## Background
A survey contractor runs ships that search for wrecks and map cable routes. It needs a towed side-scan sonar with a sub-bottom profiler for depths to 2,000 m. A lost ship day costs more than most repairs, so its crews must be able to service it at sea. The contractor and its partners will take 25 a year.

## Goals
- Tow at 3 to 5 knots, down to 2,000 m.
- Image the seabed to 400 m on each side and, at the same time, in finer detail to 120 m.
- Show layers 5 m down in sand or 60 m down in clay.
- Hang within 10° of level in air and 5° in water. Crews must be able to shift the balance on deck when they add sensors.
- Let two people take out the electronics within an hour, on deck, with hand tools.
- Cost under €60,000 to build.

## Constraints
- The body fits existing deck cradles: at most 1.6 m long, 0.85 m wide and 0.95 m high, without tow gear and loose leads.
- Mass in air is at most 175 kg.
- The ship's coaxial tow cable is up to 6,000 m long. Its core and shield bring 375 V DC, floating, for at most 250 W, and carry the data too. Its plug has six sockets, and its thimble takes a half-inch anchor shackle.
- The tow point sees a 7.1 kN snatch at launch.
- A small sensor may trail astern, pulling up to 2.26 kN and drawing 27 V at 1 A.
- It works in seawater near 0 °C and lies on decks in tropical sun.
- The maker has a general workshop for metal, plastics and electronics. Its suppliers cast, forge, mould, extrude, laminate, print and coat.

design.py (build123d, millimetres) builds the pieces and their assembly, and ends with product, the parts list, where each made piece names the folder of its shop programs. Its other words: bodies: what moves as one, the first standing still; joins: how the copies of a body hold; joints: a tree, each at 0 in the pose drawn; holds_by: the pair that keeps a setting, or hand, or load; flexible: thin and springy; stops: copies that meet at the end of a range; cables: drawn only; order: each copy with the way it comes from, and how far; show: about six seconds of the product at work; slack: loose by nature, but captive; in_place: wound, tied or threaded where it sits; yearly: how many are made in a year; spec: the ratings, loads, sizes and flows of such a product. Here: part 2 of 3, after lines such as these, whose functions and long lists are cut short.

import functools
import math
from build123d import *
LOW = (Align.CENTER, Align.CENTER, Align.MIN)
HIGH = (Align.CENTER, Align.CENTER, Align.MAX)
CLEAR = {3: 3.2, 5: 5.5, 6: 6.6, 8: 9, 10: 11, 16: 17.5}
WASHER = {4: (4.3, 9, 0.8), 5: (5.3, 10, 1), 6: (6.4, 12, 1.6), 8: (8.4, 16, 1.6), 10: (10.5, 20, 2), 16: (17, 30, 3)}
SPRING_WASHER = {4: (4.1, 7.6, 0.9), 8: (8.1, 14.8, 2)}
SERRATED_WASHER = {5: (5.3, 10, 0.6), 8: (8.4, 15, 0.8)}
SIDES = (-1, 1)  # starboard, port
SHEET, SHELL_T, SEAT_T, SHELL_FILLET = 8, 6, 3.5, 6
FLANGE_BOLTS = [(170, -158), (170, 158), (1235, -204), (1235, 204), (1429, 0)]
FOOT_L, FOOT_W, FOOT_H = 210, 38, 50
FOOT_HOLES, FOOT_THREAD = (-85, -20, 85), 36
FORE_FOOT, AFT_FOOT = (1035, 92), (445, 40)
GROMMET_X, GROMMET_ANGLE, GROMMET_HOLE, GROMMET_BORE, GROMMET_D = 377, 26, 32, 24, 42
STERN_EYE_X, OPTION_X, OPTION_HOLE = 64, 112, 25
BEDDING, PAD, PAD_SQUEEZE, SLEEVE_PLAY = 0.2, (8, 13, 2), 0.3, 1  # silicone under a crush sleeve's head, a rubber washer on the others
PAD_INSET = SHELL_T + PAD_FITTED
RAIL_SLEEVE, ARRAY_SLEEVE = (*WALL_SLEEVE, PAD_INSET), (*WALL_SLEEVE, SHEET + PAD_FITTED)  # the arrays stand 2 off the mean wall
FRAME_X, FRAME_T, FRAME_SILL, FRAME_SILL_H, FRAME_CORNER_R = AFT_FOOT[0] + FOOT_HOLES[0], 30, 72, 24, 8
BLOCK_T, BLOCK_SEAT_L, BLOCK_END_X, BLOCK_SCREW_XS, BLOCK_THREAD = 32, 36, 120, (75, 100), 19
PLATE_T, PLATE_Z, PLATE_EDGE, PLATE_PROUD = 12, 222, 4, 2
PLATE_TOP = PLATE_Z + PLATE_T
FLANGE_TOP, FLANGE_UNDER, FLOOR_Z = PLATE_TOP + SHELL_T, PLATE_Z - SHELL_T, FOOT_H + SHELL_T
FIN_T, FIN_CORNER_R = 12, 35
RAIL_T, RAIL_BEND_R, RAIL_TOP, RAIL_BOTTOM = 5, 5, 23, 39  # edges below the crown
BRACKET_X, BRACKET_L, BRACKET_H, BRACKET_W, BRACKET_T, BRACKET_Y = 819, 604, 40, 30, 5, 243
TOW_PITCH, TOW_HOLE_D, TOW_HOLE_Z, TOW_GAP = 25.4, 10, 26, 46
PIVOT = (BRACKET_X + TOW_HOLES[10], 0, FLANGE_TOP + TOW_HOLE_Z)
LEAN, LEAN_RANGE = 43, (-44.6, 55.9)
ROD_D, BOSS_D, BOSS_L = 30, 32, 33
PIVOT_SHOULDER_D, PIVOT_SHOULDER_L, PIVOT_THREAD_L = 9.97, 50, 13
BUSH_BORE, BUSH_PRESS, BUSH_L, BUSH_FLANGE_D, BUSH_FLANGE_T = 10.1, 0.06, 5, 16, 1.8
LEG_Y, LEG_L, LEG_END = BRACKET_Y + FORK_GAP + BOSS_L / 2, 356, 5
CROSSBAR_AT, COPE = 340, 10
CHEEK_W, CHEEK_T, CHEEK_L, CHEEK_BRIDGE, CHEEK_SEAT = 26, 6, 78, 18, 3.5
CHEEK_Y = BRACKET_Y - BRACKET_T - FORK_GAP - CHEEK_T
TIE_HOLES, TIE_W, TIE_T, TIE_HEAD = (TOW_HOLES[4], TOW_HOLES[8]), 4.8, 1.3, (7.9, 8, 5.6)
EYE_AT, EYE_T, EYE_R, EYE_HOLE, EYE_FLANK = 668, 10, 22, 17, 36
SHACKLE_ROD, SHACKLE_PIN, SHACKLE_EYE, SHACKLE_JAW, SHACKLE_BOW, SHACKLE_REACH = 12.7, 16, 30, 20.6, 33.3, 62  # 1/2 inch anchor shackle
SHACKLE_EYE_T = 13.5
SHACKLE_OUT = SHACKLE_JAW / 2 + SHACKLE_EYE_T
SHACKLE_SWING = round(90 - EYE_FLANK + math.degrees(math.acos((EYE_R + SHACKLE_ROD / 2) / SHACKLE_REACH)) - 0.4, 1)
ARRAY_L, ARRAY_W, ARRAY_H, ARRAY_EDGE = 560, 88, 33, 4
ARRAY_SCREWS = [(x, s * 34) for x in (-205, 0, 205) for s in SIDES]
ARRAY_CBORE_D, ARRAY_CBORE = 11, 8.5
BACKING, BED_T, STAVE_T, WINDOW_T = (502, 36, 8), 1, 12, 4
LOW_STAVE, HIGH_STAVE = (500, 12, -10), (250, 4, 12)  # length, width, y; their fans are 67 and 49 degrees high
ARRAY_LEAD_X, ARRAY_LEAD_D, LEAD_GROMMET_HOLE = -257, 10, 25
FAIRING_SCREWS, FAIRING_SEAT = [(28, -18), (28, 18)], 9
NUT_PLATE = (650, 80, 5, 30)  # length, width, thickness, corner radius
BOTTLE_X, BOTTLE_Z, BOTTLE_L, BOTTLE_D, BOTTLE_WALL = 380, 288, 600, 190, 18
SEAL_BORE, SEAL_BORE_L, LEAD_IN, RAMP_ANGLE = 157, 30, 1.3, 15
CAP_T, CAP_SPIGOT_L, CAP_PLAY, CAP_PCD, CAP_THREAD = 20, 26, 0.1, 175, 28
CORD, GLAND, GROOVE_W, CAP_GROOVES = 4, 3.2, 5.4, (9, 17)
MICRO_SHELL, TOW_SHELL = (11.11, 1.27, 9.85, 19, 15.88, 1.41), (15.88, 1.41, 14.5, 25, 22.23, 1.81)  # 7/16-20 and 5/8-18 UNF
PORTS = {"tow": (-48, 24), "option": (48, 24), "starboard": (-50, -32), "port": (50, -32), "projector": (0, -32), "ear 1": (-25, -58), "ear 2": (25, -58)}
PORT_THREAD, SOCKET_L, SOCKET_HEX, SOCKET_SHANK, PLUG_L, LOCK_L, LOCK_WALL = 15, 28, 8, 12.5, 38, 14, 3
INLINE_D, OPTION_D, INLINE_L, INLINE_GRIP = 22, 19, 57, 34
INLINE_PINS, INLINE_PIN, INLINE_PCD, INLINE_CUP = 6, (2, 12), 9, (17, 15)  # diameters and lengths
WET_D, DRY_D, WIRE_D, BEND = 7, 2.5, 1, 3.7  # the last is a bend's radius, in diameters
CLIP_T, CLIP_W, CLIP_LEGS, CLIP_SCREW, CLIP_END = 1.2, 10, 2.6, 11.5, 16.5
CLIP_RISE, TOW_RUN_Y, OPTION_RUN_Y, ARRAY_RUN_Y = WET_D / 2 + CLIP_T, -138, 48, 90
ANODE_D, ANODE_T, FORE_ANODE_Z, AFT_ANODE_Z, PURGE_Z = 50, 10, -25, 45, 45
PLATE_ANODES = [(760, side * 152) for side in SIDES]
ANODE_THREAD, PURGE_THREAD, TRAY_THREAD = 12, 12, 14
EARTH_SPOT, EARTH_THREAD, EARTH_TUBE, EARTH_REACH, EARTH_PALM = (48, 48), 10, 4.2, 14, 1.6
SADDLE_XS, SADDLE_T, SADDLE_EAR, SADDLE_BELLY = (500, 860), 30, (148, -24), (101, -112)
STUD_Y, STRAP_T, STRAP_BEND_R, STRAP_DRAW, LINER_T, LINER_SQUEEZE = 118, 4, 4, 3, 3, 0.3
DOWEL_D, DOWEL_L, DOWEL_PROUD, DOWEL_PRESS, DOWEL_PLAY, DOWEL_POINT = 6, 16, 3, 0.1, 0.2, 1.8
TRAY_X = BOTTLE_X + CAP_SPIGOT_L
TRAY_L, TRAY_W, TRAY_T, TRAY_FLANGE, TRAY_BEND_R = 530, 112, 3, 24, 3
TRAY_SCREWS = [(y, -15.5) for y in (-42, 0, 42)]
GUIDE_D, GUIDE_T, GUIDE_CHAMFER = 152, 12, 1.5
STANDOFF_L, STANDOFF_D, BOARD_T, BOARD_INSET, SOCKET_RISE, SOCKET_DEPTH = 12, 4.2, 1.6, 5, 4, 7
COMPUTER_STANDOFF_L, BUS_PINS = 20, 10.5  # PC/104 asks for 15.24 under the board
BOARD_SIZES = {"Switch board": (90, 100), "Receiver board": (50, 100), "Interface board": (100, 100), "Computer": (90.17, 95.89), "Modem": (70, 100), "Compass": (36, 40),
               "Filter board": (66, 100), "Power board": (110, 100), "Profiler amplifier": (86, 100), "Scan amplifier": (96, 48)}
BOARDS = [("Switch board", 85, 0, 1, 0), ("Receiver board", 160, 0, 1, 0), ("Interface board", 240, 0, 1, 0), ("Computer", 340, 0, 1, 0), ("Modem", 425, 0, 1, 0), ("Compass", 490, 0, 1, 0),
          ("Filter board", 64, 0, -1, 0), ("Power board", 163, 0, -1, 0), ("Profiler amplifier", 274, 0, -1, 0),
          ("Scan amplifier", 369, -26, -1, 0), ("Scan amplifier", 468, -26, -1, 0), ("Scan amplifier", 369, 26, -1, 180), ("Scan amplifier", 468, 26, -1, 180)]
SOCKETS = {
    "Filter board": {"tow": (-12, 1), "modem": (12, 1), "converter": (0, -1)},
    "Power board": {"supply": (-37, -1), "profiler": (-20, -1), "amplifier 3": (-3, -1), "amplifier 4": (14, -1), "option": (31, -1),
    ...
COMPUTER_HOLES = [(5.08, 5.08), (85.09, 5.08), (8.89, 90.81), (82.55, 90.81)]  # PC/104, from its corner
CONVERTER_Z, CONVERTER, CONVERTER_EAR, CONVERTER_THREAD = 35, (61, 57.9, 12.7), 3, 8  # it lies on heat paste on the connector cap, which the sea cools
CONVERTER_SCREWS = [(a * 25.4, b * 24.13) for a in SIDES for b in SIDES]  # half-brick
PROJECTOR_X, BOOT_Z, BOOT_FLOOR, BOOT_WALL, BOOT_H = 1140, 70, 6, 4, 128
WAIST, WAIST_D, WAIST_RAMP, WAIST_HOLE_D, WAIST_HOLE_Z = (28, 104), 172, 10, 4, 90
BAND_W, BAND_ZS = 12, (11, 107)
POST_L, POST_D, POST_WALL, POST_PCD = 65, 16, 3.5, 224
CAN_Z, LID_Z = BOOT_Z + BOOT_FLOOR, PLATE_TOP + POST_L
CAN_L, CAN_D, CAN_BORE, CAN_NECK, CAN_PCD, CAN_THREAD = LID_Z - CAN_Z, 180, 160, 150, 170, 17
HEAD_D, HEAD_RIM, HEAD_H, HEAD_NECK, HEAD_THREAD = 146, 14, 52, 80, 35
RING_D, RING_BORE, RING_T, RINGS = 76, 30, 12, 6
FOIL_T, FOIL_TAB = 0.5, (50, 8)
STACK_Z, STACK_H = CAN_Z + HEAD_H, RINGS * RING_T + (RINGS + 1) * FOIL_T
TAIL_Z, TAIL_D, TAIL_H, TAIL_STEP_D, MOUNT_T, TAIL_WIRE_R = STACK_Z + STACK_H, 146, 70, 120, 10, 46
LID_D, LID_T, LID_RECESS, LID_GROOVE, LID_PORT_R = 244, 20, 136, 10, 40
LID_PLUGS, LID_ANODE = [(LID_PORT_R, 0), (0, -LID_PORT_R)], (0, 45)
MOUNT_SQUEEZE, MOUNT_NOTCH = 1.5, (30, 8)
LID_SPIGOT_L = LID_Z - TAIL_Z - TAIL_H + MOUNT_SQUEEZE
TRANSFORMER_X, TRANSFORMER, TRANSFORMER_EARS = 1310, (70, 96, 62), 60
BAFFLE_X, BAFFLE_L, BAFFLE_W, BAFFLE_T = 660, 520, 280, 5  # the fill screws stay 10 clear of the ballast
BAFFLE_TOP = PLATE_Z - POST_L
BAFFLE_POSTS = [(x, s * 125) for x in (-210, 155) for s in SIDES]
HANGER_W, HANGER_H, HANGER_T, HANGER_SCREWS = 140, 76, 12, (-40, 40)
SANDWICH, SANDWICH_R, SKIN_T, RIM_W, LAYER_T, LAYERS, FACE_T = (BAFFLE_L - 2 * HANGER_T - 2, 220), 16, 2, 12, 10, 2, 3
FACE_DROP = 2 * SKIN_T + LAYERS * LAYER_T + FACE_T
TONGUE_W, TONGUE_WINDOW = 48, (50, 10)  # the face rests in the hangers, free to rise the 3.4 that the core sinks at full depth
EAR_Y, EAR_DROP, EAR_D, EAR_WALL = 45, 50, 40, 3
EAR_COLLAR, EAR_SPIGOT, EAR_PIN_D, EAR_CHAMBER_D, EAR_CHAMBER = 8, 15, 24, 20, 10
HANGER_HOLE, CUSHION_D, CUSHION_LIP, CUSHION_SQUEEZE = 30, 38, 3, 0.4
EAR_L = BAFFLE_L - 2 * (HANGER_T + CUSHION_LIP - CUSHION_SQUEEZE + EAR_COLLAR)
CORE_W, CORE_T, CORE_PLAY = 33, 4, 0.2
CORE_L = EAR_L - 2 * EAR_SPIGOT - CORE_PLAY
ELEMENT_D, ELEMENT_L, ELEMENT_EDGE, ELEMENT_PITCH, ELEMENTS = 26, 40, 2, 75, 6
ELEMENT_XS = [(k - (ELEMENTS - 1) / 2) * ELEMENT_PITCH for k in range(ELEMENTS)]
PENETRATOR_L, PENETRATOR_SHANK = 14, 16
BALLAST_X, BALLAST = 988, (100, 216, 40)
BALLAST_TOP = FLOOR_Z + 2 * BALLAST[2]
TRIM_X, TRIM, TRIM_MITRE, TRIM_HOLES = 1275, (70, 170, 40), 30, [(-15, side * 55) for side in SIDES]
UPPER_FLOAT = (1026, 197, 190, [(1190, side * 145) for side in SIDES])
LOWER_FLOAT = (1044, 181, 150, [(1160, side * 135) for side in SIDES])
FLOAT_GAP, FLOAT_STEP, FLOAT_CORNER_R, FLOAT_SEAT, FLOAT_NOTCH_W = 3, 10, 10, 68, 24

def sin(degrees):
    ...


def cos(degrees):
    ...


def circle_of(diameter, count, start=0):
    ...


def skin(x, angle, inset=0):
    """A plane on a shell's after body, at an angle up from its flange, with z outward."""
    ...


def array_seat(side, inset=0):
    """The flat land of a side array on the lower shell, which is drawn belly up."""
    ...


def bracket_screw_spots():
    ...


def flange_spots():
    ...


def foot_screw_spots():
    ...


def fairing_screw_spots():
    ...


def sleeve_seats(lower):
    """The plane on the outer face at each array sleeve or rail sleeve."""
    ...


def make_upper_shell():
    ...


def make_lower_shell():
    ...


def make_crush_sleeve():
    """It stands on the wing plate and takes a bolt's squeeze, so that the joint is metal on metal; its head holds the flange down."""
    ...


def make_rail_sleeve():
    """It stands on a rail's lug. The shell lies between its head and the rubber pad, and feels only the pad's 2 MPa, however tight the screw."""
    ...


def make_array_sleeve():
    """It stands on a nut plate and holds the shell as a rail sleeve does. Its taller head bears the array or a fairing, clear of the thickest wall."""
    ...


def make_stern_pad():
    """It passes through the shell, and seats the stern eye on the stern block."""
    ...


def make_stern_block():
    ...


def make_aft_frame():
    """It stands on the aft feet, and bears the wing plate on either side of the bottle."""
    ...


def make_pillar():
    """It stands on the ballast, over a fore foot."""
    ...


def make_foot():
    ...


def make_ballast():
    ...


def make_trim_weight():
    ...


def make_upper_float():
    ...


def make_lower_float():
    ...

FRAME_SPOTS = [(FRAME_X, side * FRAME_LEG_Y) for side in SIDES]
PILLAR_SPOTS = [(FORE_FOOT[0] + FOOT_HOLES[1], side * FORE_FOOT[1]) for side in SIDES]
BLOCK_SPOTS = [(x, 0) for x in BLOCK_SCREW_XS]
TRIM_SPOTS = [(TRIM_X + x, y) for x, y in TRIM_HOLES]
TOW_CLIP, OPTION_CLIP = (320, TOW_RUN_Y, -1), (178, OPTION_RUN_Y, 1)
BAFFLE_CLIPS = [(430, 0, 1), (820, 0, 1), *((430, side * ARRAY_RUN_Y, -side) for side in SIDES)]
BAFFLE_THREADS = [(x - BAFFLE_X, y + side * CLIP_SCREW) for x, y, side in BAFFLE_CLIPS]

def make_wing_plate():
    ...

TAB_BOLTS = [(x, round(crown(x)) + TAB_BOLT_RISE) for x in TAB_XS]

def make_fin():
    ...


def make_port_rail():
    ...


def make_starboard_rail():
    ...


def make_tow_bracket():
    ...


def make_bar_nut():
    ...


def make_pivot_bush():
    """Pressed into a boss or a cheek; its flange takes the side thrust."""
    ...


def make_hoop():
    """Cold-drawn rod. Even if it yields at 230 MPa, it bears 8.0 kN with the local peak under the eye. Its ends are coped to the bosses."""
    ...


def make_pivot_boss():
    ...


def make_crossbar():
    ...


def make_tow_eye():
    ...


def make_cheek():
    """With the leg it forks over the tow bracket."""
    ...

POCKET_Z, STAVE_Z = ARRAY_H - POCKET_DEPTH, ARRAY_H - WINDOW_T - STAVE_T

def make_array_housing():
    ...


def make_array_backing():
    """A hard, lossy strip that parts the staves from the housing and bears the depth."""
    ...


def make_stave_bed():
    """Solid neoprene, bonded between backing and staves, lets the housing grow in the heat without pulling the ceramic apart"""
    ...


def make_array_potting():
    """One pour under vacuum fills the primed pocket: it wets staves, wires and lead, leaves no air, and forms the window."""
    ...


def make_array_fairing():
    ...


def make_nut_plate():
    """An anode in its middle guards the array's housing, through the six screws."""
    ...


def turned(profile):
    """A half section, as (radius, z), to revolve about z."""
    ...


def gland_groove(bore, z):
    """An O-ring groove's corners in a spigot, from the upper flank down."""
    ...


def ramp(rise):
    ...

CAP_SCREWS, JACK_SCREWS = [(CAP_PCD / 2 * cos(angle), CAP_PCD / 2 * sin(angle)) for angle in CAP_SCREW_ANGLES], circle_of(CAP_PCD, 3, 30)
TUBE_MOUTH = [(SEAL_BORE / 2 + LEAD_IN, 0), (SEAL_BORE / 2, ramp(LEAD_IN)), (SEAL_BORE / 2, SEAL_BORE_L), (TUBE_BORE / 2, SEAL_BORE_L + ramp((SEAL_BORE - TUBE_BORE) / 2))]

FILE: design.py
DOWEL_SEAT, DOWEL_SEAT_DEPTH = (0, -BOTTLE_D / 2, SADDLE_XS[0] - BOTTLE_X), DOWEL_PROUD + DOWEL_POINT + 0.2


def make_bottle_tube():
    """At 2,000 m the sea presses with 20 MPa, which puts 117 MPa in the wall. A dowel in the aft saddle keeps it from sliding and rolling."""
    with BuildPart() as part:
        revolve(turned([(BOTTLE_D / 2, 0), *TUBE_MOUTH, *((r, BOTTLE_L - z) for r, z in reversed(TUBE_MOUTH)), (BOTTLE_D / 2, BOTTLE_L)]), Axis.Z)
        with Locations(*((x, y, z) for x, y in CAP_SCREWS for z in (0, BOTTLE_L))):
            Cylinder(4, 2 * CAP_THREAD, mode=Mode.SUBTRACT)
        with Locations(Plane(DOWEL_SEAT, z_dir=(0, -1, 0))):
            Hole((DOWEL_D + DOWEL_PLAY) / 2, DOWEL_SEAT_DEPTH)
    return part.part


def end_cap():
    rim, spigot = BOTTLE_D / 2, (SEAL_BORE - CAP_PLAY) / 2
    grooves = [corner for z in CAP_GROOVES for corner in gland_groove(SEAL_BORE, -z)]
    with BuildPart() as part:
        revolve(turned([(0, CAP_T), (rim - 1, CAP_T), (rim, CAP_T - 1), (rim, 0), (spigot, 0), *grooves, (spigot, 1 - CAP_SPIGOT_L), (spigot - 1, -CAP_SPIGOT_L), (0, -CAP_SPIGOT_L)]), Axis.Z)
        with BuildSketch():
            with Locations(*CAP_SCREWS):
                Circle(CLEAR[8] / 2)
            with Locations(*JACK_SCREWS):
                Circle(4)
        extrude(amount=CAP_T, mode=Mode.SUBTRACT)
    return part.part


def shell_of(port_name):
    return TOW_SHELL if port_name == "tow" else MICRO_SHELL


CONVERTER_SPOTS = [(x, CONVERTER_Z + y) for x, y in CONVERTER_SCREWS]


def make_connector_cap():
    """Its ports take bulkhead connectors, 5/8-18 UNF for the tow lead and 7/16-20 UNF for the rest. Its x points to starboard."""
    with BuildPart() as part:
        add(end_cap())
        for name, (y, z) in PORTS.items():
            thread_d, _, drill, *_ = shell_of(name)
            with Locations((-y, z, CAP_T)):
                CounterBoreHole(drill / 2, thread_d / 2, PORT_THREAD)
        with Locations((0, AFT_ANODE_Z, CAP_T)):
            Hole(3, ANODE_THREAD)
        with Locations(*((x, y, -CAP_SPIGOT_L) for x, y in CONVERTER_SPOTS)):
            Cylinder(1.5, 2 * CONVERTER_THREAD, mode=Mode.SUBTRACT)
        with Locations(*((y, z, -CAP_SPIGOT_L) for y, z in TRAY_SCREWS)):
            Cylinder(2.5, 2 * TRAY_THREAD, mode=Mode.SUBTRACT)
        with Locations((*EARTH_SPOT, -CAP_SPIGOT_L)):
            Cylinder(2, 2 * EARTH_THREAD, mode=Mode.SUBTRACT)
    return part.part


def make_blind_cap():
    with BuildPart() as part:
        add(end_cap())
        with Locations((0, PURGE_Z, CAP_T)):
            CounterBoreHole(4.5, 5, PURGE_THREAD)
        with Locations((0, FORE_ANODE_Z, CAP_T)):
            Hole(3, ANODE_THREAD)
    return part.part


def saddle_outline():
    """About the bottle's axis."""
    (ear_y, ear_top), (belly_y, belly_z), plate = SADDLE_EAR, SADDLE_BELLY, PLATE_TOP - BOTTLE_Z
    half = [(belly_y - 40, belly_z), (belly_y, belly_z + 40), (belly_y, plate), (ear_y, plate), (ear_y, ear_top)]
    with BuildSketch() as sketch:
        Polygon(*half, *((-y, z) for y, z in reversed(half)), align=None)
        Circle(BOTTLE_D / 2, mode=Mode.SUBTRACT)
        fillet([v for v in sketch.vertices() if abs(abs(v.X) - belly_y) < 0.1 and abs(v.Y - plate) < 0.1], 4.5)
    return sketch.sketch


def make_saddle():
    with BuildPart() as part:
        extrude(saddle_outline(), amount=SADDLE_T, dir=(0, 0, 1))
        with Locations(*(Plane.XZ.shift_origin((side * STUD_Y, 0, SADDLE_T / 2)) for side in SIDES)):
            Hole(CLEAR[10] / 2)
        with Locations(Plane((0, -BOTTLE_D / 2, SADDLE_T / 2), z_dir=(0, 1, 0))):
            Cylinder((DOWEL_D - DOWEL_PRESS) / 2, 2 * (DOWEL_L - DOWEL_PROUD), mode=Mode.SUBTRACT)
    return part.part


STRAP_R, STRAP_SOLE = BOTTLE_D / 2 + LINER_T - LINER_SQUEEZE, SADDLE_EAR[1] + STRAP_DRAW
STRAP_LEG = -STRAP_SOLE - STRAP_T - STRAP_BEND_R
STRAP_FOOT = SADDLE_EAR[0] - STRAP_R - STRAP_T - STRAP_BEND_R


def make_strap():
    """Its feet stay clear of the saddle, so that the lock nuts draw it onto the bottle whatever the tube's size."""
    with BuildPart() as part:
        with BuildSketch(Plane.XZ):
            with BuildLine():
                ends = []
                for out in (0, STRAP_T):
                    bow = JernArc((0, STRAP_R + out), (1, 0), STRAP_R + out, -90)
                    leg = Line(bow @ 1, (STRAP_R + out, -STRAP_LEG))
                    heel = JernArc(leg @ 1, (0, -1), STRAP_BEND_R + STRAP_T - out, 90)
                    ends.append(Line(heel @ 1, heel @ 1 + (STRAP_FOOT, 0)) @ 1)
                Line(*ends)
                Line((0, STRAP_R), (0, STRAP_R + STRAP_T))
            make_face()
            mirror(about=Plane.YZ)
        extrude(amount=SADDLE_T / 2, both=True)
        with Locations((-STUD_Y, 0), (STUD_Y, 0)):
            Hole(CLEAR[10] / 2)
    return part.part


def make_liner():
    with BuildPart() as part:
        with BuildSketch(Plane.XZ):
            Circle(BOTTLE_D / 2 + LINER_T)
            Circle(BOTTLE_D / 2, mode=Mode.SUBTRACT)
            split(bisect_by=Plane.ZX)
        extrude(amount=SADDLE_T / 2, both=True)
    return part.part


def board_holes(name):
    length, width = BOARD_SIZES[name]
    if name == "Computer":
        return [(x - length / 2, y - width / 2) for x, y in COMPUTER_HOLES]
    return [(a * (length / 2 - BOARD_INSET), b * (width / 2 - BOARD_INSET)) for a in SIDES for b in SIDES]


def standoff_length(name):
    return COMPUTER_STANDOFF_L if name == "Computer" else STANDOFF_L


def standoff_spots(face, length=None):
    return [(x + dx, y + dy) for name, x, y, side, _ in BOARDS if side == face and length in (None, standoff_length(name)) for dx, dy in board_holes(name)]


def make_tray():
    with BuildPart() as part:
        with BuildSketch(Plane.XZ) as section:
            with Locations((0, TRAY_T / 2)):
                Rectangle(TRAY_L, TRAY_FLANGE, align=(Align.MIN, Align.MAX))
            fillet(section.vertices().group_by(Axis.Y)[-1], TRAY_BEND_R + TRAY_T)
            with Locations((TRAY_T, -TRAY_T / 2)):
                RectangleRounded(TRAY_L - 2 * TRAY_T, 2 * TRAY_FLANGE, TRAY_BEND_R, align=(Align.MIN, Align.MAX), mode=Mode.SUBTRACT)
        extrude(amount=TRAY_W / 2, both=True)
        with BuildSketch():
            with Locations(*standoff_spots(1), *standoff_spots(-1)):
                Circle(STANDOFF_D / 2)
        extrude(amount=TRAY_T, both=True, mode=Mode.SUBTRACT)
        with BuildSketch(Plane.YZ):
            with Locations(*TRAY_SCREWS):
                Circle(CLEAR[5] / 2)
        extrude(amount=TRAY_L, mode=Mode.SUBTRACT)
    return part.part


def guide_outline():
    with BuildSketch() as sketch:
        Circle(GUIDE_D / 2)
        with Locations((0, PURGE_Z), (0, -PURGE_Z)):
            Circle(18, mode=Mode.SUBTRACT)
    return sketch.sketch


def make_guide():
    with BuildPart() as part:
        extrude(guide_outline(), amount=GUIDE_T)
        chamfer(part.faces().sort_by(Axis.Z)[-1].outer_wire().edges(), GUIDE_CHAMFER)
        with Locations(*TRAY_SCREWS):
            Hole(2.5)
    return part.part


def bare_board(name):
    with BuildPart() as part:
        Box(*BOARD_SIZES[name], BOARD_T, align=LOW)
        with Locations(*board_holes(name)):
            Hole(CLEAR[3] / 2)
    return part.part


def make_filter_board():
    return bare_board("Filter board")


def make_power_board():
    return bare_board("Power board")


def make_scan_amplifier():
    return bare_board("Scan amplifier")


def make_profiler_amplifier():
    return bare_board("Profiler amplifier")


def make_switch_board():
    return bare_board("Switch board")


def make_receiver_board():
    return bare_board("Receiver board")


def make_interface_board():
    return bare_board("Interface board")


# ---------------------------------------------------------------- profiler

CAN_SCREWS, CAN_STEP = circle_of(CAN_PCD, 6), TAIL_Z - CAN_Z
WAIST_PROFILE = [(CAN_D / 2, WAIST[0]), (WAIST_D / 2, WAIST[0] + WAIST_RAMP), (WAIST_D / 2, WAIST[1] - WAIST_RAMP), (CAN_D / 2, WAIST[1])]
CAN_PROFILE = [(CAN_NECK / 2, 0), (CAN_D / 2 - 1, 0), (CAN_D / 2, 1), *WAIST_PROFILE, (CAN_D / 2, CAN_L), (CAN_BORE / 2 + LEAD_IN, CAN_L), (CAN_BORE / 2, CAN_L - ramp(LEAD_IN)),
               (CAN_BORE / 2, CAN_STEP), (CAN_NECK / 2, CAN_STEP)]


def make_projector_can():
    with BuildPart() as part:
        revolve(turned(CAN_PROFILE), Axis.Z)
        with Locations(*((x, y, CAN_L) for x, y in CAN_SCREWS)):
            Hole(2.5, CAN_THREAD)
        with Locations(*(plane.shift_origin((0, 0, WAIST_HOLE_Z)) for plane in (Plane.YZ, Plane.XZ))):
            Hole(WAIST_HOLE_D / 2)
    return part.part


def make_projector_lid():
    rim, spigot = LID_D / 2, (CAN_BORE - CAP_PLAY) / 2
    with BuildPart() as part:
        revolve(turned([(0, LID_T), (rim - 1, LID_T), (rim, LID_T - 1), (rim, 0), (spigot, 0), *gland_groove(CAN_BORE, -LID_GROOVE), (spigot, 1 - LID_SPIGOT_L), (spigot - 1, -LID_SPIGOT_L),
                        (LID_RECESS / 2, -LID_SPIGOT_L), (LID_RECESS / 2, 0), (0, 0)]), Axis.Z)
        with BuildSketch():
            for d, spots in ((CLEAR[5], CAN_SCREWS), (CLEAR[8], circle_of(POST_PCD, 4, 45)), (MICRO_SHELL[0], [(-LID_PORT_R, 0)]), (10, LID_PLUGS)):
                with Locations(*spots):
                    Circle(d / 2)
        extrude(amount=LID_T, mode=Mode.SUBTRACT)
        with Locations((*LID_ANODE, LID_T)):
            Hole(3, ANODE_THREAD)
    return part.part


def make_head_mass():
    with BuildPart() as part:
        revolve(turned([(0, 0), (HEAD_D / 2, 0), (HEAD_D / 2, HEAD_RIM), (HEAD_NECK / 2, HEAD_H), (0, HEAD_H)]), Axis.Z)
        with Locations((0, 0, HEAD_H)):
            Hole(8, HEAD_THREAD)
    return part.part


TAIL_BORE, TAIL_WIRE_D = 17, 8


def make_tail_mass():
    with BuildPart() as part:
        Cylinder(TAIL_STEP_D / 2, TAIL_H, align=LOW)
        with Locations((0, 0, MOUNT_T)):
            Cylinder(TAIL_D / 2, TAIL_H - 2 * MOUNT_T, align=LOW)
        Hole(TAIL_BORE / 2)
        with Locations((-TAIL_WIRE_R, 0), (TAIL_WIRE_R, 0)):
            Hole(TAIL_WIRE_D / 2)
    return part.part


def ring_outline(outer, bore):
    with BuildSketch() as sketch:
        Circle(outer / 2)
        Circle(bore / 2, mode=Mode.SUBTRACT)
    return sketch.sketch


def ring(bore, outer, height):
    with BuildPart() as part:
        extrude(ring_outline(outer, bore), amount=height)
    return part.part


def mount_outline():
    """Its notches let oil in and air out."""
    with BuildSketch() as sketch:
        add(ring_outline(CAN_BORE, TAIL_STEP_D))
        with PolarLocations(CAN_BORE / 2, 4):
            SlotOverall(*MOUNT_NOTCH, mode=Mode.SUBTRACT)
    return sketch.sketch


def make_tail_mount():
    with BuildPart() as part:
        extrude(mount_outline(), amount=MOUNT_T)
    return part.part


def foil_outline():
    with BuildSketch() as sketch:
        Circle(RING_D / 2)
        Rectangle(*FOIL_TAB, align=(Align.MIN, Align.CENTER))
        Circle(RING_BORE / 2, mode=Mode.SUBTRACT)
        with Locations((TAIL_WIRE_R, 0)):
            Circle(1.25, mode=Mode.SUBTRACT)
    return sketch.sketch


def make_electrode():
    with BuildPart() as part:
        extrude(foil_outline(), amount=FOIL_T)
    return part.part


SLEEVE_D, SLEEVE_L = RING_BORE - 0.4, STACK_H - 0.2


def make_stack_sleeve():
    return ring(TAIL_BORE, SLEEVE_D, SLEEVE_L)


def make_boot():
    with BuildPart() as part:
        Cylinder(CAN_D / 2 + BOOT_WALL, BOOT_H, align=LOW)
        fillet(part.edges().sort_by(Axis.Z)[0], BOOT_WALL)
        with Locations((0, 0, BOOT_FLOOR)):
            Cylinder(CAN_D / 2, BOOT_H, align=LOW, mode=Mode.SUBTRACT)
    return part.part


def make_post():
    return ring(POST_D - 2 * POST_WALL, POST_D, POST_L)


HANGER_X = (BAFFLE_L - HANGER_T) / 2


def baffle_outline():
    with BuildSketch() as sketch:
        RectangleRounded(BAFFLE_L + 6, BAFFLE_W, 15)
        with Locations(*BAFFLE_POSTS):
            Circle(CLEAR[8] / 2, mode=Mode.SUBTRACT)
        with Locations(*((end * HANGER_X, y) for end in SIDES for y in HANGER_SCREWS)):
            Circle(CLEAR[5] / 2, mode=Mode.SUBTRACT)
    return sketch.sketch


def make_baffle_plate():
    with BuildPart() as part:
        extrude(baffle_outline(), amount=BAFFLE_T)
        with Locations(*BAFFLE_THREADS):
            Hole(2)
    return part.part


def sandwich_outline(inset=0):
    with BuildSketch() as sketch:
        RectangleRounded(SANDWICH[0] - 2 * inset, SANDWICH[1] - 2 * inset, SANDWICH_R - inset)
    return sketch.sketch


def rim_outline():
    with BuildSketch() as sketch:
        add(sandwich_outline())
        add(sandwich_outline(RIM_W), mode=Mode.SUBTRACT)
    return sketch.sketch


def face_outline():
    with BuildSketch() as sketch:
        add(sandwich_outline())
        RectangleRounded(BAFFLE_L, TONGUE_W, 4)
    return sketch.sketch


def layer(outline, thickness):
    with BuildPart() as part:
        extrude(outline, amount=thickness)
    return part.part


def make_baffle_skin():
    return layer(sandwich_outline(), SKIN_T)


def make_baffle_rim():
    """Vulcanised cold to the skins, it keeps the core dry; the core bears the sea's pressure."""
    return layer(rim_outline(), LAYER_T)


def make_baffle_core():
    return layer(sandwich_outline(RIM_W), LAYER_T)


def make_baffle_face():
    return layer(face_outline(), FACE_T)


HANGER_THREAD = 17


def hanger_outline():
    with BuildSketch() as sketch:
        Rectangle(HANGER_W, HANGER_H, align=(Align.CENTER, Align.MAX))
        fillet(sketch.vertices().group_by(Axis.Y)[0], 20)
        with Locations((-EAR_Y, -EAR_DROP), (EAR_Y, -EAR_DROP)):
            Circle(HANGER_HOLE / 2, mode=Mode.SUBTRACT)
        with Locations((0, -FACE_DROP)):
            RectangleRounded(*TONGUE_WINDOW, 1, align=(Align.CENTER, Align.MIN), mode=Mode.SUBTRACT)
    return sketch.sketch


def make_hanger():
    with BuildPart() as part:
        extrude(hanger_outline(), amount=HANGER_T)
        with Locations(*(Plane.ZX.shift_origin((x, 0, HANGER_T / 2)) for x in HANGER_SCREWS)):
            Hole(2.5, HANGER_THREAD)
    return part.part


def make_hydrophone_tube():
    return ring(EAR_D - 2 * EAR_WALL, EAR_D, EAR_L)


def core_outline():
    with BuildSketch() as sketch:
        Rectangle(CORE_L, CORE_W)
        with Locations(*((x, 0) for x in ELEMENT_XS)):
            RectangleRounded(ELEMENT_L + CORE_PLAY, ELEMENT_D + 3 * CORE_PLAY, ELEMENT_EDGE, mode=Mode.SUBTRACT)
    return sketch.sketch


def make_hydrophone_core():
    """A strip with a window for each element, which is bonded in by its caps; the oil reaches all round them."""
    with BuildPart() as part:
        extrude(core_outline(), amount=CORE_T)
    return part.part


EAR_SPIGOT_D, EAR_PIN_L = EAR_D - 2 * EAR_WALL - 0.1, HANGER_T + 2 * CUSHION_LIP
EAR_PIN_END = EAR_COLLAR + EAR_PIN_L


def make_hydrophone_plug():
    spigot, pin = EAR_SPIGOT_D / 2, EAR_PIN_D / 2
    with BuildPart() as part:
        revolve(turned([(4, EAR_PIN_END), (pin - 0.5, EAR_PIN_END), (pin, EAR_PIN_END - 0.5), (pin, EAR_COLLAR), (EAR_D / 2, EAR_COLLAR), (EAR_D / 2, 0), (spigot, 0), (spigot, 0.5 - EAR_SPIGOT),
                        (spigot - 0.5, -EAR_SPIGOT), (EAR_CHAMBER_D / 2, -EAR_SPIGOT), (EAR_CHAMBER_D / 2, EAR_CHAMBER - EAR_SPIGOT), (4, EAR_CHAMBER - EAR_SPIGOT)]), Axis.Z)
    return part.part


# ---------------------------------------------------------------- bought parts

CAP_HEAD = {3: (5.5, 3, 2.5), 4: (7, 4, 3), 5: (8.5, 5, 4), 6: (10, 6, 5), 8: (13, 8, 6), 16: (24, 16, 14)}
BUTTON_HEAD = {5: (9.5, 2.75, 3), 6: (10.5, 3.3, 4), 8: (14, 4.4, 5)}
HEX_HEAD = {8: 5.3, 10: 6.4}
NUT = {6: (10, 5.2, 7), 8: (13, 6.8, 9.2), 10: (16, 8.4, 11.4)}


def hexagon(across, z=0):
    with BuildSketch(Plane.XY.offset(z)) as sketch:
        RegularPolygon(across / 2, 6, major_radius=False)
    return sketch.sketch


def cap_screw(d, length):
    head, height, key = CAP_HEAD[d]
    with BuildPart() as part:
        Cylinder(head / 2, height, align=LOW)
        chamfer(part.edges().sort_by(Axis.Z)[-1], d / 12)
        extrude(hexagon(key, height), amount=-0.55 * height, mode=Mode.SUBTRACT)
        Cylinder(d / 2, length, align=HIGH)
    return part.part


def button_screw(d, length):
    head, height, key = BUTTON_HEAD[d]
    with BuildPart() as part:
        with BuildSketch(Plane.XZ):
            with BuildLine():
                body = Polyline((0.6 * key, height), (0, height), (0, -length), (d / 2, -length), (d / 2, 0), (head / 2, 0), (head / 2, 0.4))
                RadiusArc(body @ 0, body @ 1, 0.55 * head)
            make_face()
        revolve(axis=Axis.Z)
        extrude(hexagon(key, height), amount=-0.7 * height, mode=Mode.SUBTRACT)
    return part.part


def hex_bolt(d, length):
    with BuildPart() as part:
        extrude(hexagon(NUT[d][0]), amount=HEX_HEAD[d])
        Cylinder(d / 2, length, align=HIGH)
    return part.part


def make_pivot_bolt():
    with BuildPart() as part:
        extrude(hexagon(NUT[8][0]), amount=HEX_HEAD[8])
        Cylinder(PIVOT_SHOULDER_D / 2, PIVOT_SHOULDER_L, align=HIGH)
        Cylinder(4, PIVOT_SHOULDER_L + PIVOT_THREAD_L, align=HIGH)
    return part.part


def pin(d, length, align=LOW):
    with BuildPart() as part:
        Cylinder(d / 2, length, align=align)
        chamfer(part.edges().filter_by(GeomType.CIRCLE), d / 10)
    return part.part


def nut(d, locking=False):
    across, height, over_ring = NUT[d]
    with BuildPart() as part:
        extrude(hexagon(across), amount=height)
        if locking:
            Cylinder(0.47 * across, over_ring, align=LOW)
            chamfer(part.edges().sort_by(Axis.Z)[-1], d / 10)
        Hole(d / 2)
    return part.part


def make_shackle():
    """Its screw pin lies along x, and is moused with wire before a launch"""
    leg, bow = (SHACKLE_JAW + SHACKLE_EYE_T) / 2, (SHACKLE_BOW + SHACKLE_ROD) / 2
    waist = SHACKLE_REACH - bow - math.sqrt((bow + SHACKLE_ROD) ** 2 - (leg + SHACKLE_ROD) ** 2)
    turn = math.degrees(math.acos((leg + SHACKLE_ROD) / (bow + SHACKLE_ROD)))
    with BuildPart() as part:
        with BuildLine(Plane.XZ):
            shank = Line((leg, 0), (leg, waist))
            neck = JernArc(shank @ 1, (0, 0, 1), SHACKLE_ROD, -turn)
            crown_arc = JernArc(neck @ 1, neck % 1, bow, 180 + 2 * turn)
            other = JernArc(crown_arc @ 1, crown_arc % 1, SHACKLE_ROD, -turn)
            Line(other @ 1, (-leg, 0))
        with BuildSketch():
            with Locations((leg, 0)):
                Circle(SHACKLE_ROD / 2)
        sweep()
        with Locations(Plane.YZ.offset(-leg), Plane.YZ.offset(leg)):
            Cylinder(SHACKLE_EYE / 2, SHACKLE_EYE_T)
        with Locations(Plane.YZ):
            Hole(SHACKLE_PIN / 2)
    return part.part


def make_shackle_pin():
    with BuildPart() as part:
        Cylinder(SHACKLE_PIN / 2, 2 * SHACKLE_OUT, align=HIGH)
        Cylinder(11, 4, align=LOW)
        with BuildSketch(Plane.XZ):
            with Locations((0, 11)):
                Circle(9)
                Circle(3, mode=Mode.SUBTRACT)
        extrude(amount=3, both=True)
    return part.part


STERN_SHANK = 27


def make_stern_eye():
    with BuildPart() as part:
        Cylinder(8, STERN_SHANK, align=HIGH)
        Cylinder(17.5, 6, align=LOW)
        with Locations((0, 0, 6)):
            Cone(16.5, 5, 6, align=LOW)
        with Locations(Location((0, 0, 31.5), (90, 0, 0))):
            Torus(24.5, 7)
    return part.part


def grommet(hole, bore, outer, wall=SHELL_T + 1, bite=0.3):
    lip = 3
    with BuildPart() as part:
        revolve(turned([(bore / 2, lip), (outer / 2, lip), (outer / 2, -bite), (hole / 2, -bite), (hole / 2, -wall), (hole / 2 + 1.5, -wall), (hole / 2, -wall - lip), (bore / 2, -wall - lip)]), Axis.Z)
        fillet(part.edges().filter_by(GeomType.CIRCLE).group_by(Axis.Z)[-1], 2)
    return part.part


def make_hanger_grommet():
    bore, neck, lip = EAR_PIN_D / 2 - CUSHION_SQUEEZE, HANGER_HOLE / 2, CUSHION_D / 2
    with BuildPart() as part:
        revolve(turned([(bore, -CUSHION_LIP), (lip, -CUSHION_LIP), (lip, 0), (neck, 0), (neck, HANGER_T), (lip, HANGER_T), (lip, HANGER_T + CUSHION_LIP), (bore, HANGER_T + CUSHION_LIP)]), Axis.Z)
    return part.part


def make_hydrophone_element():
    with BuildPart() as part:
        Cylinder(ELEMENT_D / 2, ELEMENT_L)
        fillet(part.edges().filter_by(GeomType.CIRCLE), ELEMENT_EDGE)
    return part.part


def make_cable_clip():
    """The lead runs along y; the screw stands to +x."""
    loop, heel, upper = (WET_D + CLIP_T) / 2, 1 + CLIP_T / 2, CLIP_LEGS - CLIP_T / 2
    fall = math.degrees(math.asin((CLIP_RISE - upper - heel) / (loop + heel)))
    heel_x = (loop + heel) * cos(fall)
    with BuildPart() as part:
        with BuildLine(Plane.XZ):
            Line((CLIP_END, CLIP_T / 2), (0, CLIP_T / 2))
            CenterArc((0, CLIP_RISE), loop, -90, -270 - fall)
            CenterArc((heel_x, upper + heel), heel, 180 - fall, 90 + fall)
            Line((heel_x, upper), (CLIP_END, upper))
        with BuildSketch(Plane((CLIP_END, 0, CLIP_T / 2), x_dir=(0, 1, 0), z_dir=(-1, 0, 0))):
            Rectangle(CLIP_W, CLIP_T)
        sweep()
        with Locations((CLIP_SCREW, 0)):
            Hole(2.2)
        fillet(part.edges().filter_by(Axis.Z).group_by(Axis.X)[-1], 0.4 * CLIP_W)
    return part.part


def make_cable_tie():
    """Through a tow hole and over the bracket's edge, with the lead inside it. In the bracket's axes."""
    bottom = TOW_HOLE_Z + math.sqrt(TOW_HOLE_D ** 2 - TIE_W ** 2) / 2
    with BuildPart() as part:
        with BuildSketch(Plane.YZ):
            with BuildSketch(mode=Mode.PRIVATE) as held:
                with Locations((0, bottom)):
                    Rectangle(BRACKET_T + WET_D, BRACKET_H - bottom, align=Align.MIN)
                fillet(held.vertices().group_by(Axis.X)[-1], WET_D / 2)
            offset(held.sketch, TIE_T)
            add(held.sketch, mode=Mode.SUBTRACT)
        extrude(amount=TIE_W / 2, both=True)
        with Locations((0, BRACKET_T, BRACKET_H)):
            Box(*TIE_HEAD, align=LOW)
    return part.part


def make_earth_lug():
    with BuildPart() as part:
        with BuildSketch():
            Circle(4)
            Rectangle(EARTH_REACH / 2 + 1, EARTH_TUBE, align=(Align.MIN, Align.CENTER))
        extrude(amount=EARTH_PALM)
        with BuildSketch(Plane((EARTH_REACH, 0, EARTH_TUBE / 2), z_dir=(-1, 0, 0))):
            Circle(EARTH_TUBE / 2 - 0.05)
        extrude(amount=EARTH_REACH / 2)
        Hole(WASHER[4][0] / 2)
    return part.part


def o_ring(bore):
    with BuildPart() as part:
        Torus(bore / 2 + CORD / 2, CORD / 2)
    return part.part


def bulkhead(shell_sizes):
    thread_d, _, _, across, barrel_d, _ = shell_sizes
    with BuildPart() as part:
        extrude(hexagon(across), amount=SOCKET_HEX)
        Cylinder(barrel_d / 2, SOCKET_L, align=LOW)
        Cylinder(thread_d / 2, SOCKET_SHANK, align=HIGH)
    return part.part

def plug(shell_sizes):
    """It stands on the bulkhead connector's face, with its locking sleeve down over the thread."""
    barrel = shell_sizes[4] / 2
    sleeve = barrel + LOCK_WALL
    with BuildPart() as part:
        revolve(turned([(0, 0), (barrel, 0), (barrel, -LOCK_L), (sleeve, -LOCK_L), (sleeve, 12), (barrel, 14), (barrel, 26), (5.5, PLUG_L), (0, PLUG_L)]), Axis.Z)
    return part.part


def lead_moulding(body):
    """The half section of a connector's tail, which is moulded on its lead."""
    return [(0, INLINE_GRIP), (WET_D / 2, INLINE_GRIP), (WET_D / 2, 0), (5, 0), (body, 14), (body, 30)]


def make_inline_connector():
    """The tow inlet. Its pins stand inside its locking sleeve, and are dead until the ship's plug, which has sockets, is on them."""
    sleeve, cup, floor = INLINE_D / 2, INLINE_CUP[0] / 2, INLINE_L - INLINE_CUP[1]
    with BuildPart() as part:
        revolve(turned([*lead_moulding(sleeve - LOCK_WALL), (sleeve, 32), (sleeve, INLINE_L - 1), (sleeve - 1, INLINE_L), (cup, INLINE_L), (cup, floor), (0, floor)]), Axis.Z)
        with Locations(*((x, y, floor) for x, y in circle_of(INLINE_PCD, INLINE_PINS))):
            Cylinder(INLINE_PIN[0] / 2, INLINE_PIN[1], align=LOW)
    return part.part


def make_option_connector():
    """The 27 V outlet, with the sensor's plug locked in it. It has sockets, as the ship's plug has, and a smaller shell, so the two cannot be mated."""
    sleeve = OPTION_D / 2
    body = sleeve - LOCK_WALL
    with BuildPart() as part:
        revolve(turned([*lead_moulding(body), (sleeve, 32), (sleeve, INLINE_L - 8), (body, INLINE_L - 6), (5, INLINE_L), (0, INLINE_L)]), Axis.Z)
    return part.part


def make_screw_plug():
    with BuildPart() as part:
        Cylinder(5, 8, align=HIGH)
        Cylinder(7, 3, align=LOW)
        extrude(hexagon(5, 3), amount=-5, mode=Mode.SUBTRACT)
    return part.part


def make_penetrator():
    with BuildPart() as part:
        extrude(hexagon(13), amount=8)
        Cylinder(5, PENETRATOR_L, align=LOW)
        Cylinder(4, PENETRATOR_SHANK, align=HIGH)
    return part.part


def make_band_clamp():
    with BuildPart() as part:
        extrude(ring_outline(CAN_D + 2 * BOOT_WALL + 1, CAN_D + 2 * BOOT_WALL - 0.6), amount=BAND_W)
        with Locations((0, CAN_D / 2 + BOOT_WALL, -1)):
            Box(16, 3, BAND_W + 2, align=(Align.CENTER, Align.MIN, Align.MIN))
    return part.part


def make_transformer():
    with BuildPart() as part:
        Box(*TRANSFORMER, align=LOW)
        fillet(part.edges().filter_by(Axis.Z), 6)
        with BuildSketch():
            RectangleRounded(30, 2 * TRANSFORMER_EARS + 20, 6)
        extrude(amount=4)
        with Locations((0, -TRANSFORMER_EARS), (0, TRANSFORMER_EARS)):
            Hole(CLEAR[6] / 2)
    return part.part


def make_converter():
    with BuildPart() as part:
        Box(*CONVERTER, align=LOW)
        with Locations(*((1.1 * x, 1.1 * y, CONVERTER_EAR) for x, y in CONVERTER_SCREWS)):
            Box(13, 13, CONVERTER[2], align=LOW, mode=Mode.SUBTRACT)
        with Locations(*CONVERTER_SCREWS):
            Hole(CLEAR[3] / 2)
    return part.part


def module(name, blocks):
    """A bought board with its larger parts, as (x, y, length, width, height), and its sockets."""
    with BuildPart() as part:
        add(bare_board(name))
        for x, y, *size in (*blocks, *((x, edge * (BOARD_SIZES[name][1] / 2 - 5), 14, 10, 2 * SOCKET_RISE) for x, edge in SOCKETS[name].values())):
            with Locations((x, y, BOARD_T)):
                Box(*size, align=LOW)
        with Locations(*((x, edge * BOARD_SIZES[name][1] / 2, BOARD_T + SOCKET_RISE) for x, edge in SOCKETS[name].values())):
            Box(12, 2 * SOCKET_DEPTH, 2 * SOCKET_RISE - 2, mode=Mode.SUBTRACT)
    return part.part


def make_computer():
    """With the stack-through bus connector of PC/104 along one edge."""
    bus_y = 11.4 - BOARD_SIZES["Computer"][1] / 2
    with BuildPart() as part:
        add(module("Computer", [(-10, 0, 44, 44, 14), (28, 0, 14, 50, 4), (0, bus_y, 81, 5, 11)]))
        with Locations((0, bus_y)):
            Box(79, 3.2, BUS_PINS, align=HIGH)
    return part.part


def stave(length, width, _):
    with BuildPart() as part:
        Box(length, width, STAVE_T, align=LOW)
    return part.part


# ---------------------------------------------------------------- places

FLIP = Rot(180, 0, 0)
UPPER, LOWER = Pos(0, 0, PLATE_TOP), Pos(0, 0, PLATE_Z) * FLIP
UPRIGHT = Plane.XZ.location
ALONG, ASTERN = Plane.YZ.location, Plane((0, 0, 0), x_dir=(0, -1, 0), z_dir=(-1, 0, 0)).location
BRIDLE = Location(PIVOT, (0, LEAN, 0))
SHACKLE = BRIDLE * Location((0, 0, EYE_AT), (-SHACKLE_SWING, 0, 0))
NUT_FACES = [LOWER * array_seat(side, PAD_INSET).location for side in SIDES]
ARRAYS, NUT_BACKS = ([face * Pos(0, 0, z) for face in NUT_FACES] for z in (ARRAY_SLEEVE[-1], -NUT_PLATE[2]))
BOTTLE = Pos(BOTTLE_X, 0, BOTTLE_Z) * ALONG
AFT_CAP, FORE_CAP = Pos(BOTTLE_X, 0, BOTTLE_Z) * ASTERN, BOTTLE * Pos(0, 0, BOTTLE_L)
TRAY = Pos(TRAY_X, 0, BOTTLE_Z)
BOARD_PLACES = [TRAY * Pos(x, y, side * (standoff_length(name) - TRAY_T / 2)) * Rot(90 - 90 * side, 0, 0) * Rot(0, 0, turn) for name, x, y, side, turn in BOARDS]
LID = Pos(PROJECTOR_X, 0, LID_Z)
SOCKET_PLACES = {**{name: AFT_CAP * Pos(-y, z, CAP_T) for name, (y, z) in PORTS.items()}, "lid": LID * Pos(-LID_PORT_R, 0, LID_T)}
CONVERTER_PLACE = AFT_CAP * Pos(0, CONVERTER_Z, -CAP_SPIGOT_L) * FLIP
ANODES = [FORE_CAP * Pos(0, FORE_ANODE_Z, CAP_T), AFT_CAP * Pos(0, AFT_ANODE_Z, CAP_T), LID * Pos(*LID_ANODE, LID_T), *(Pos(x, y, PLATE_TOP) for x, y in PLATE_ANODES)]
BAFFLE_UNDER = BAFFLE_TOP - BAFFLE_T
EARS = [Pos(BAFFLE_X, side * EAR_Y, BAFFLE_UNDER - EAR_DROP) for side in SIDES]
EAR_ENDS = [ear * way * Pos(0, 0, EAR_L / 2) for way in (ASTERN, ALONG) for ear in EARS]
FIN_SEATS = [UPPER * plane.location for plane in sleeve_seats(False)]
LUG_FEET, LAND_FEET = ([half * plane.offset(-PAD_INSET).location for plane in sleeve_seats(lower)] for half, lower in ((UPPER, False), (LOWER, True)))
FLOAT_SEATS = [half * Pos(x, y, FLOAT_SEAT) for half, spots in ((UPPER, UPPER_FLOAT[-1]), (LOWER, LOWER_FLOAT[-1])) for x, y in spots]
UNDER_LAYERS = [Pos(BAFFLE_X, 0, BAFFLE_UNDER - SKIN_T - k * LAYER_T) for k in range(1, LAYERS + 1)]
STERN = LOWER * skin(STERN_EYE_X, 90).location
TOW_GROMMET, STERN_GROMMET = UPPER * skin(GROMMET_X, 180 - GROMMET_ANGLE).location, LOWER * skin(OPTION_X, 90).location
TOW_END = Plane((1160, -215, FLANGE_TOP + INLINE_D / 2), z_dir=(cos(11), sin(11), 0)).location
OPTION_END = Plane((45, 0, 100), z_dir=(-cos(20), 0, -sin(20))).location
FOOT_SPOTS = [(x, y) for x, y in foot_screw_spots() if abs(x - BALLAST_X) > BALLAST[0] / 2 and x != FRAME_X]
SILL_SPOTS, SILL_TOP = [(FRAME_X, side * AFT_FOOT[1]) for side in SIDES], FLOOR_Z + FRAME_SILL_H
BALLAST_SPOTS = [(FORE_FOOT[0] + FOOT_HOLES[0], side * FORE_FOOT[1]) for side in SIDES]
TRIM_UNDER, OVER_WASHER, PILLAR_STUD_L = PLATE_Z - 2 * TRIM[2], PLATE_TOP + WASHER[8][2], 230
EAR_TOP = BOTTLE_Z + STRAP_SOLE + STRAP_T
HANGERS = [Pos(BAFFLE_X + end * HANGER_X - HANGER_T / 2, 0, BAFFLE_UNDER) * ALONG for end in SIDES]
BRACKETS = [Pos(BRACKET_X, side * BRACKET_Y, FLANGE_TOP) * Rot(0, 0, 90 + 90 * side) for side in SIDES]
CLIPS = [Location((x, y, z), 90 * side) * Rot(turn, 0, 0) for (x, y, side), z, turn in ((TOW_CLIP, PLATE_TOP, 0), (OPTION_CLIP, PLATE_Z, 180), *((c, BAFFLE_TOP, 0) for c in BAFFLE_CLIPS))]
EARTH = AFT_CAP * Pos(*EARTH_SPOT, -CAP_SPIGOT_L) * FLIP * Rot(0, 0, 90)
BOSS_OUT = LEG_Y + BOSS_L / 2
SHOULDER_END = BOSS_OUT + BUSH_FLANGE_T - PIVOT_SHOULDER_L


def outboard(side, y):
    """On the hinge's axis, with z pointing away from the hull and x up the leg."""
    return BRIDLE * Plane((0, side * y, 0), x_dir=(0, 0, 1), z_dir=(0, side, 0)).location


def board_places(name):
    return [place for place, board in zip(BOARD_PLACES, BOARDS) if board[0] == name]


def port_places(*names, z=0):
    return [SOCKET_PLACES[name] * Pos(0, 0, z) for name in names]


def at_height(spots, z, turn=Location()):
    return [Pos(x, y, z) * turn for x, y in spots]


def each(piece, places):
    return [place * piece for place in places]


if __name__ == "__main__":
    washer = {d: ring(*sizes) for d, sizes in WASHER.items()}
    assembly = Compound(children=[
        LOWER * make_lower_shell(),  # Lower shell-1
        UPPER * make_upper_shell(),  # Upper shell-1
        Pos(0, 0, PLATE_Z) * make_wing_plate(),  # Wing plate-1
        *each(make_foot(), at_height([(x, s * y) for x, y in (FORE_FOOT, AFT_FOOT) for s in SIDES], FOOT_H)),  # Foot
        *each(washer[8], at_height(FOOT_SPOTS, FLOOR_Z) + at_height(SILL_SPOTS, SILL_TOP)),  # Foot washer
        *each(cap_screw(8, 35), at_height(FOOT_SPOTS, FLOOR_Z + WASHER[8][2])),  # Foot screw
        *each(make_ballast(), [Pos(BALLAST_X, 0, FLOOR_Z + k * BALLAST[2]) for k in range(2)]),  # Ballast
        *each(washer[8], at_height(BALLAST_SPOTS, BALLAST_TOP)),  # Ballast washer
        *each(cap_screw(8, 110), at_height(BALLAST_SPOTS, BALLAST_TOP + WASHER[8][2])),  # Ballast screw
        *each(pin(8, PILLAR_STUD_L, HIGH), at_height(PILLAR_SPOTS, PLATE_TOP + 16)),  # Pillar stud
        *each(make_pillar(), at_height(PILLAR_SPOTS, BALLAST_TOP)),  # Pillar
        *each(nut(8, True), at_height(PILLAR_SPOTS, OVER_WASHER)),  # Pillar nut
        Pos(FRAME_X - FRAME_T / 2, 0, FLOOR_Z) * ALONG * make_aft_frame(),  # Aft frame-1
        *each(cap_screw(8, 60), at_height(SILL_SPOTS, SILL_TOP + WASHER[8][2])),  # Sill screw
        *each(cap_screw(8, 40), at_height(FRAME_SPOTS, OVER_WASHER)),  # Frame screw
        *each(washer[8], at_height(BLOCK_SPOTS + TRIM_SPOTS + FRAME_SPOTS + PILLAR_SPOTS, PLATE_TOP)),  # Plate washer
        *each(make_trim_weight(), [Pos(TRIM_X, 0, PLATE_Z - k * TRIM[2]) for k in (1, 2)]),  # Trim weight
        *each(cap_screw(8, 110), at_height(TRIM_SPOTS, OVER_WASHER)),  # Trim bolt
        *each(washer[8], at_height(TRIM_SPOTS, TRIM_UNDER, FLIP)),  # Trim washer
        *each(nut(8, True), at_height(TRIM_SPOTS, TRIM_UNDER - WASHER[8][2], FLIP)),  # Trim nut
        UPPER * make_upper_float(),  # Upper float-1
        LOWER * make_lower_float(),  # Lower float-1
        *each(washer[8], FLOAT_SEATS),  # Float washer
        *each(cap_screw(8, 80), [seat * Pos(0, 0, WASHER[8][2]) for seat in FLOAT_SEATS]),  # Float screw
        STERN * make_stern_eye(),  # Stern eye-1
        STERN * FLIP * make_stern_pad(),  # Stern pad-1
        Pos(0, BLOCK_T / 2, PLATE_Z) * UPRIGHT * make_stern_block(),  # Stern block-1
        *each(cap_screw(8, 30), at_height(BLOCK_SPOTS, OVER_WASHER)),  # Block screw
        STERN_GROMMET * grommet(OPTION_HOLE, 19, 33),  # Stern grommet-1
        TOW_GROMMET * grommet(GROMMET_HOLE, GROMMET_BORE, GROMMET_D),  # Tow grommet-1
        TOW_END * make_inline_connector(),  # Inline connector-1
        OPTION_END * make_option_connector(),  # Option connector-1
        *each(make_crush_sleeve(), at_height(flange_spots(), PLATE_Z, FLIP) + at_height(flange_spots(), PLATE_TOP)),  # Crush sleeve
        *each(make_rail_sleeve(), LUG_FEET),  # Rail sleeve
        *each(make_array_sleeve(), LAND_FEET),  # Array sleeve
        *each(ring(*PAD), LUG_FEET + LAND_FEET),  # Sleeve pad
        *each(hex_bolt(10, 45), at_height(FLANGE_BOLTS, FLANGE_UNDER - WASHER[10][2], FLIP)),  # Flange bolt
        *each(washer[10], at_height(FLANGE_BOLTS, FLANGE_UNDER, FLIP) + at_height(FLANGE_BOLTS, FLANGE_TOP)),  # Flange washer
        *each(nut(10, True), at_height(FLANGE_BOLTS, FLANGE_TOP + WASHER[10][2])),  # Flange nut

        Pos(0, FIN_T / 2, 0) * UPRIGHT * make_fin(),  # Fin-1
        Pos(0, -FIN_T / 2, 0) * UPRIGHT * make_starboard_rail(),  # Starboard rail-1
        Pos(0, FIN_T / 2, 0) * UPRIGHT * make_port_rail(),  # Port rail-1
        *each(button_screw(5, 14), FIN_SEATS),  # Rail screw
        *each(washer[6], [Pos(x, s * (FIN_T / 2 + RAIL_T), z) * Rot(-90 * s, 0, 0) for s in SIDES for x, z in TAB_BOLTS]),  # Fin washer
        *each(button_screw(6, 35), [Pos(x, -FIN_T / 2 - RAIL_T - WASHER[6][2], z) * Rot(90, 0, 0) for x, z in TAB_BOLTS]),  # Fin bolt
        *each(nut(6, True), [Pos(x, FIN_T / 2 + RAIL_T + WASHER[6][2], z) * Rot(-90, 0, 0) for x, z in TAB_BOLTS]),  # Fin nut

        *each(make_tow_bracket(), BRACKETS),  # Tow bracket
        *each(make_bar_nut(), [Pos(0, 0, FLANGE_UNDER - FLANGE_TOP) * b for b in BRACKETS]),  # Bar nut
        *each(ring(*SPRING_WASHER[8]), at_height(bracket_screw_spots(), FLANGE_TOP + BRACKET_T)),  # Bracket washer
        *each(cap_screw(8, 40), at_height(bracket_screw_spots(), FLANGE_TOP + BRACKET_T + SPRING_WASHER[8][2])),  # Bracket screw
        *each(make_cable_tie(), [BRACKETS[0] * Pos(x, 0, 0) for x in TIE_HOLES]),  # Cable tie
        BRIDLE * make_hoop(),  # Hoop-1
        BRIDLE * Location((0, 0, CROSSBAR_AT), (0, 0, 90)) * make_crossbar(),  # Crossbar-1
        BRIDLE * Pos(-EYE_T / 2, 0, EYE_AT) * ALONG * make_tow_eye(),  # Tow eye-1
        *each(make_pivot_boss(), [outboard(s, LEG_Y - BOSS_L / 2) for s in SIDES]),  # Pivot boss
        *each(make_cheek(), [outboard(s, CHEEK_Y) for s in SIDES]),  # Cheek
        *each(make_pivot_bush(), [place for s in SIDES for place in (outboard(s, BOSS_OUT), outboard(s, BOSS_OUT - BOSS_L) * FLIP, outboard(s, CHEEK_Y + CHEEK_T))]),  # Pivot bush
        *each(make_pivot_bolt(), [outboard(s, BOSS_OUT + BUSH_FLANGE_T) for s in SIDES]),  # Pivot bolt
        *each(washer[8], [outboard(s, SHOULDER_END) * FLIP for s in SIDES]),  # Pivot washer
        *each(nut(8, True), [outboard(s, SHOULDER_END - WASHER[8][2]) * FLIP for s in SIDES]),  # Pivot nut
        SHACKLE * make_shackle(),  # Shackle-1
        SHACKLE * Plane.YZ.offset(SHACKLE_OUT).location * make_shackle_pin(),  # Shackle pin-1

        *each(make_array_housing(), ARRAYS),  # Array housing
        *each(make_array_backing(), [a * Pos(0, 0, POCKET_Z) for a in ARRAYS]),  # Array backing
        *each(make_stave_bed(), [a * Pos(0, 0, STAVE_Z - BED_T) for a in ARRAYS]),  # Stave bed
        *each(stave(*LOW_STAVE), [a * Pos(0, LOW_STAVE[2], STAVE_Z) for a in ARRAYS]),  # Low stave
        *each(stave(*HIGH_STAVE), [a * Pos(0, HIGH_STAVE[2], STAVE_Z) for a in ARRAYS]),  # High stave
        *each(make_array_potting(), ARRAYS),  # Array potting
        *each(make_array_fairing(), [a * Rot(0, 0, turn) * Pos(ARRAY_L / 2, 0) for a in ARRAYS for turn in (180, 0)]),  # Array fairing
        *each(make_nut_plate(), NUT_BACKS),  # Nut plate
        *each(grommet(LEAD_GROMMET_HOLE, WET_D, 33, NUT_PLATE[2], 0), [back * Pos(ARRAY_LEAD_X, 0) * FLIP for back in NUT_BACKS]),  # Lead grommet
        *each(ring(*SERRATED_WASHER[5]), [a * p for a in ARRAYS for p in at_height(ARRAY_SCREWS, ARRAY_H - ARRAY_CBORE)]),  # Array washer
        *each(cap_screw(5, 40), [a * p for a in ARRAYS for p in at_height(ARRAY_SCREWS, ARRAY_H - ARRAY_CBORE + SERRATED_WASHER[5][2])]),  # Array screw
        *each(washer[5], [a * p for a in ARRAYS for p in at_height(fairing_screw_spots(), FAIRING_SEAT)]),  # Fairing washer
        *each(cap_screw(5, 25), [a * p for a in ARRAYS for p in at_height(fairing_screw_spots(), FAIRING_SEAT + WASHER[5][2])]),  # Fairing screw
        *each(button_screw(6, 14), [back * FLIP * Pos(0, 0, ANODE_T) for back in NUT_BACKS]),  # Array anode screw

        BOTTLE * make_bottle_tube(),  # Bottle tube-1
        AFT_CAP * make_connector_cap(),  # Connector cap-1
        FORE_CAP * make_blind_cap(),  # Blind cap-1
        *each(o_ring(SEAL_BORE - 2 * GLAND), [cap * Pos(0, 0, -z) for cap in (AFT_CAP, FORE_CAP) for z in CAP_GROOVES]),  # Cap seal
        *each(ring(*SERRATED_WASHER[8]), [cap * p for cap in (AFT_CAP, FORE_CAP) for p in at_height(CAP_SCREWS, CAP_T)]),  # Cap washer
        *each(cap_screw(8, 45), [cap * p for cap in (AFT_CAP, FORE_CAP) for p in at_height(CAP_SCREWS, CAP_T + SERRATED_WASHER[8][2])]),  # Cap screw
        *each(bulkhead(TOW_SHELL), port_places("tow")),  # Tow bulkhead
        *each(plug(TOW_SHELL), port_places("tow", z=SOCKET_L)),  # Tow plug
        *each(bulkhead(MICRO_SHELL), port_places("option")),  # Option bulkhead
        *each(plug(MICRO_SHELL), port_places("option", z=SOCKET_L)),  # Option plug
        *each(bulkhead(MICRO_SHELL), port_places("starboard", "port")),  # Bulkhead connector
        *each(plug(MICRO_SHELL), port_places("starboard", "port", z=SOCKET_L)),  # Cable plug
        *each(bulkhead(MICRO_SHELL), port_places("ear 1", "ear 2")),  # Ear bulkhead
        *each(plug(MICRO_SHELL), port_places("ear 1", "ear 2", z=SOCKET_L)),  # Ear plug
        *each(bulkhead(MICRO_SHELL), port_places("projector", "lid")),  # Projector bulkhead
        *each(plug(MICRO_SHELL), port_places("projector", "lid", z=SOCKET_L)),  # Projector plug
        *each(make_screw_plug(), [FORE_CAP * Pos(0, PURGE_Z, CAP_T), *(LID * p for p in at_height(LID_PLUGS, LID_T))]),  # Port plug
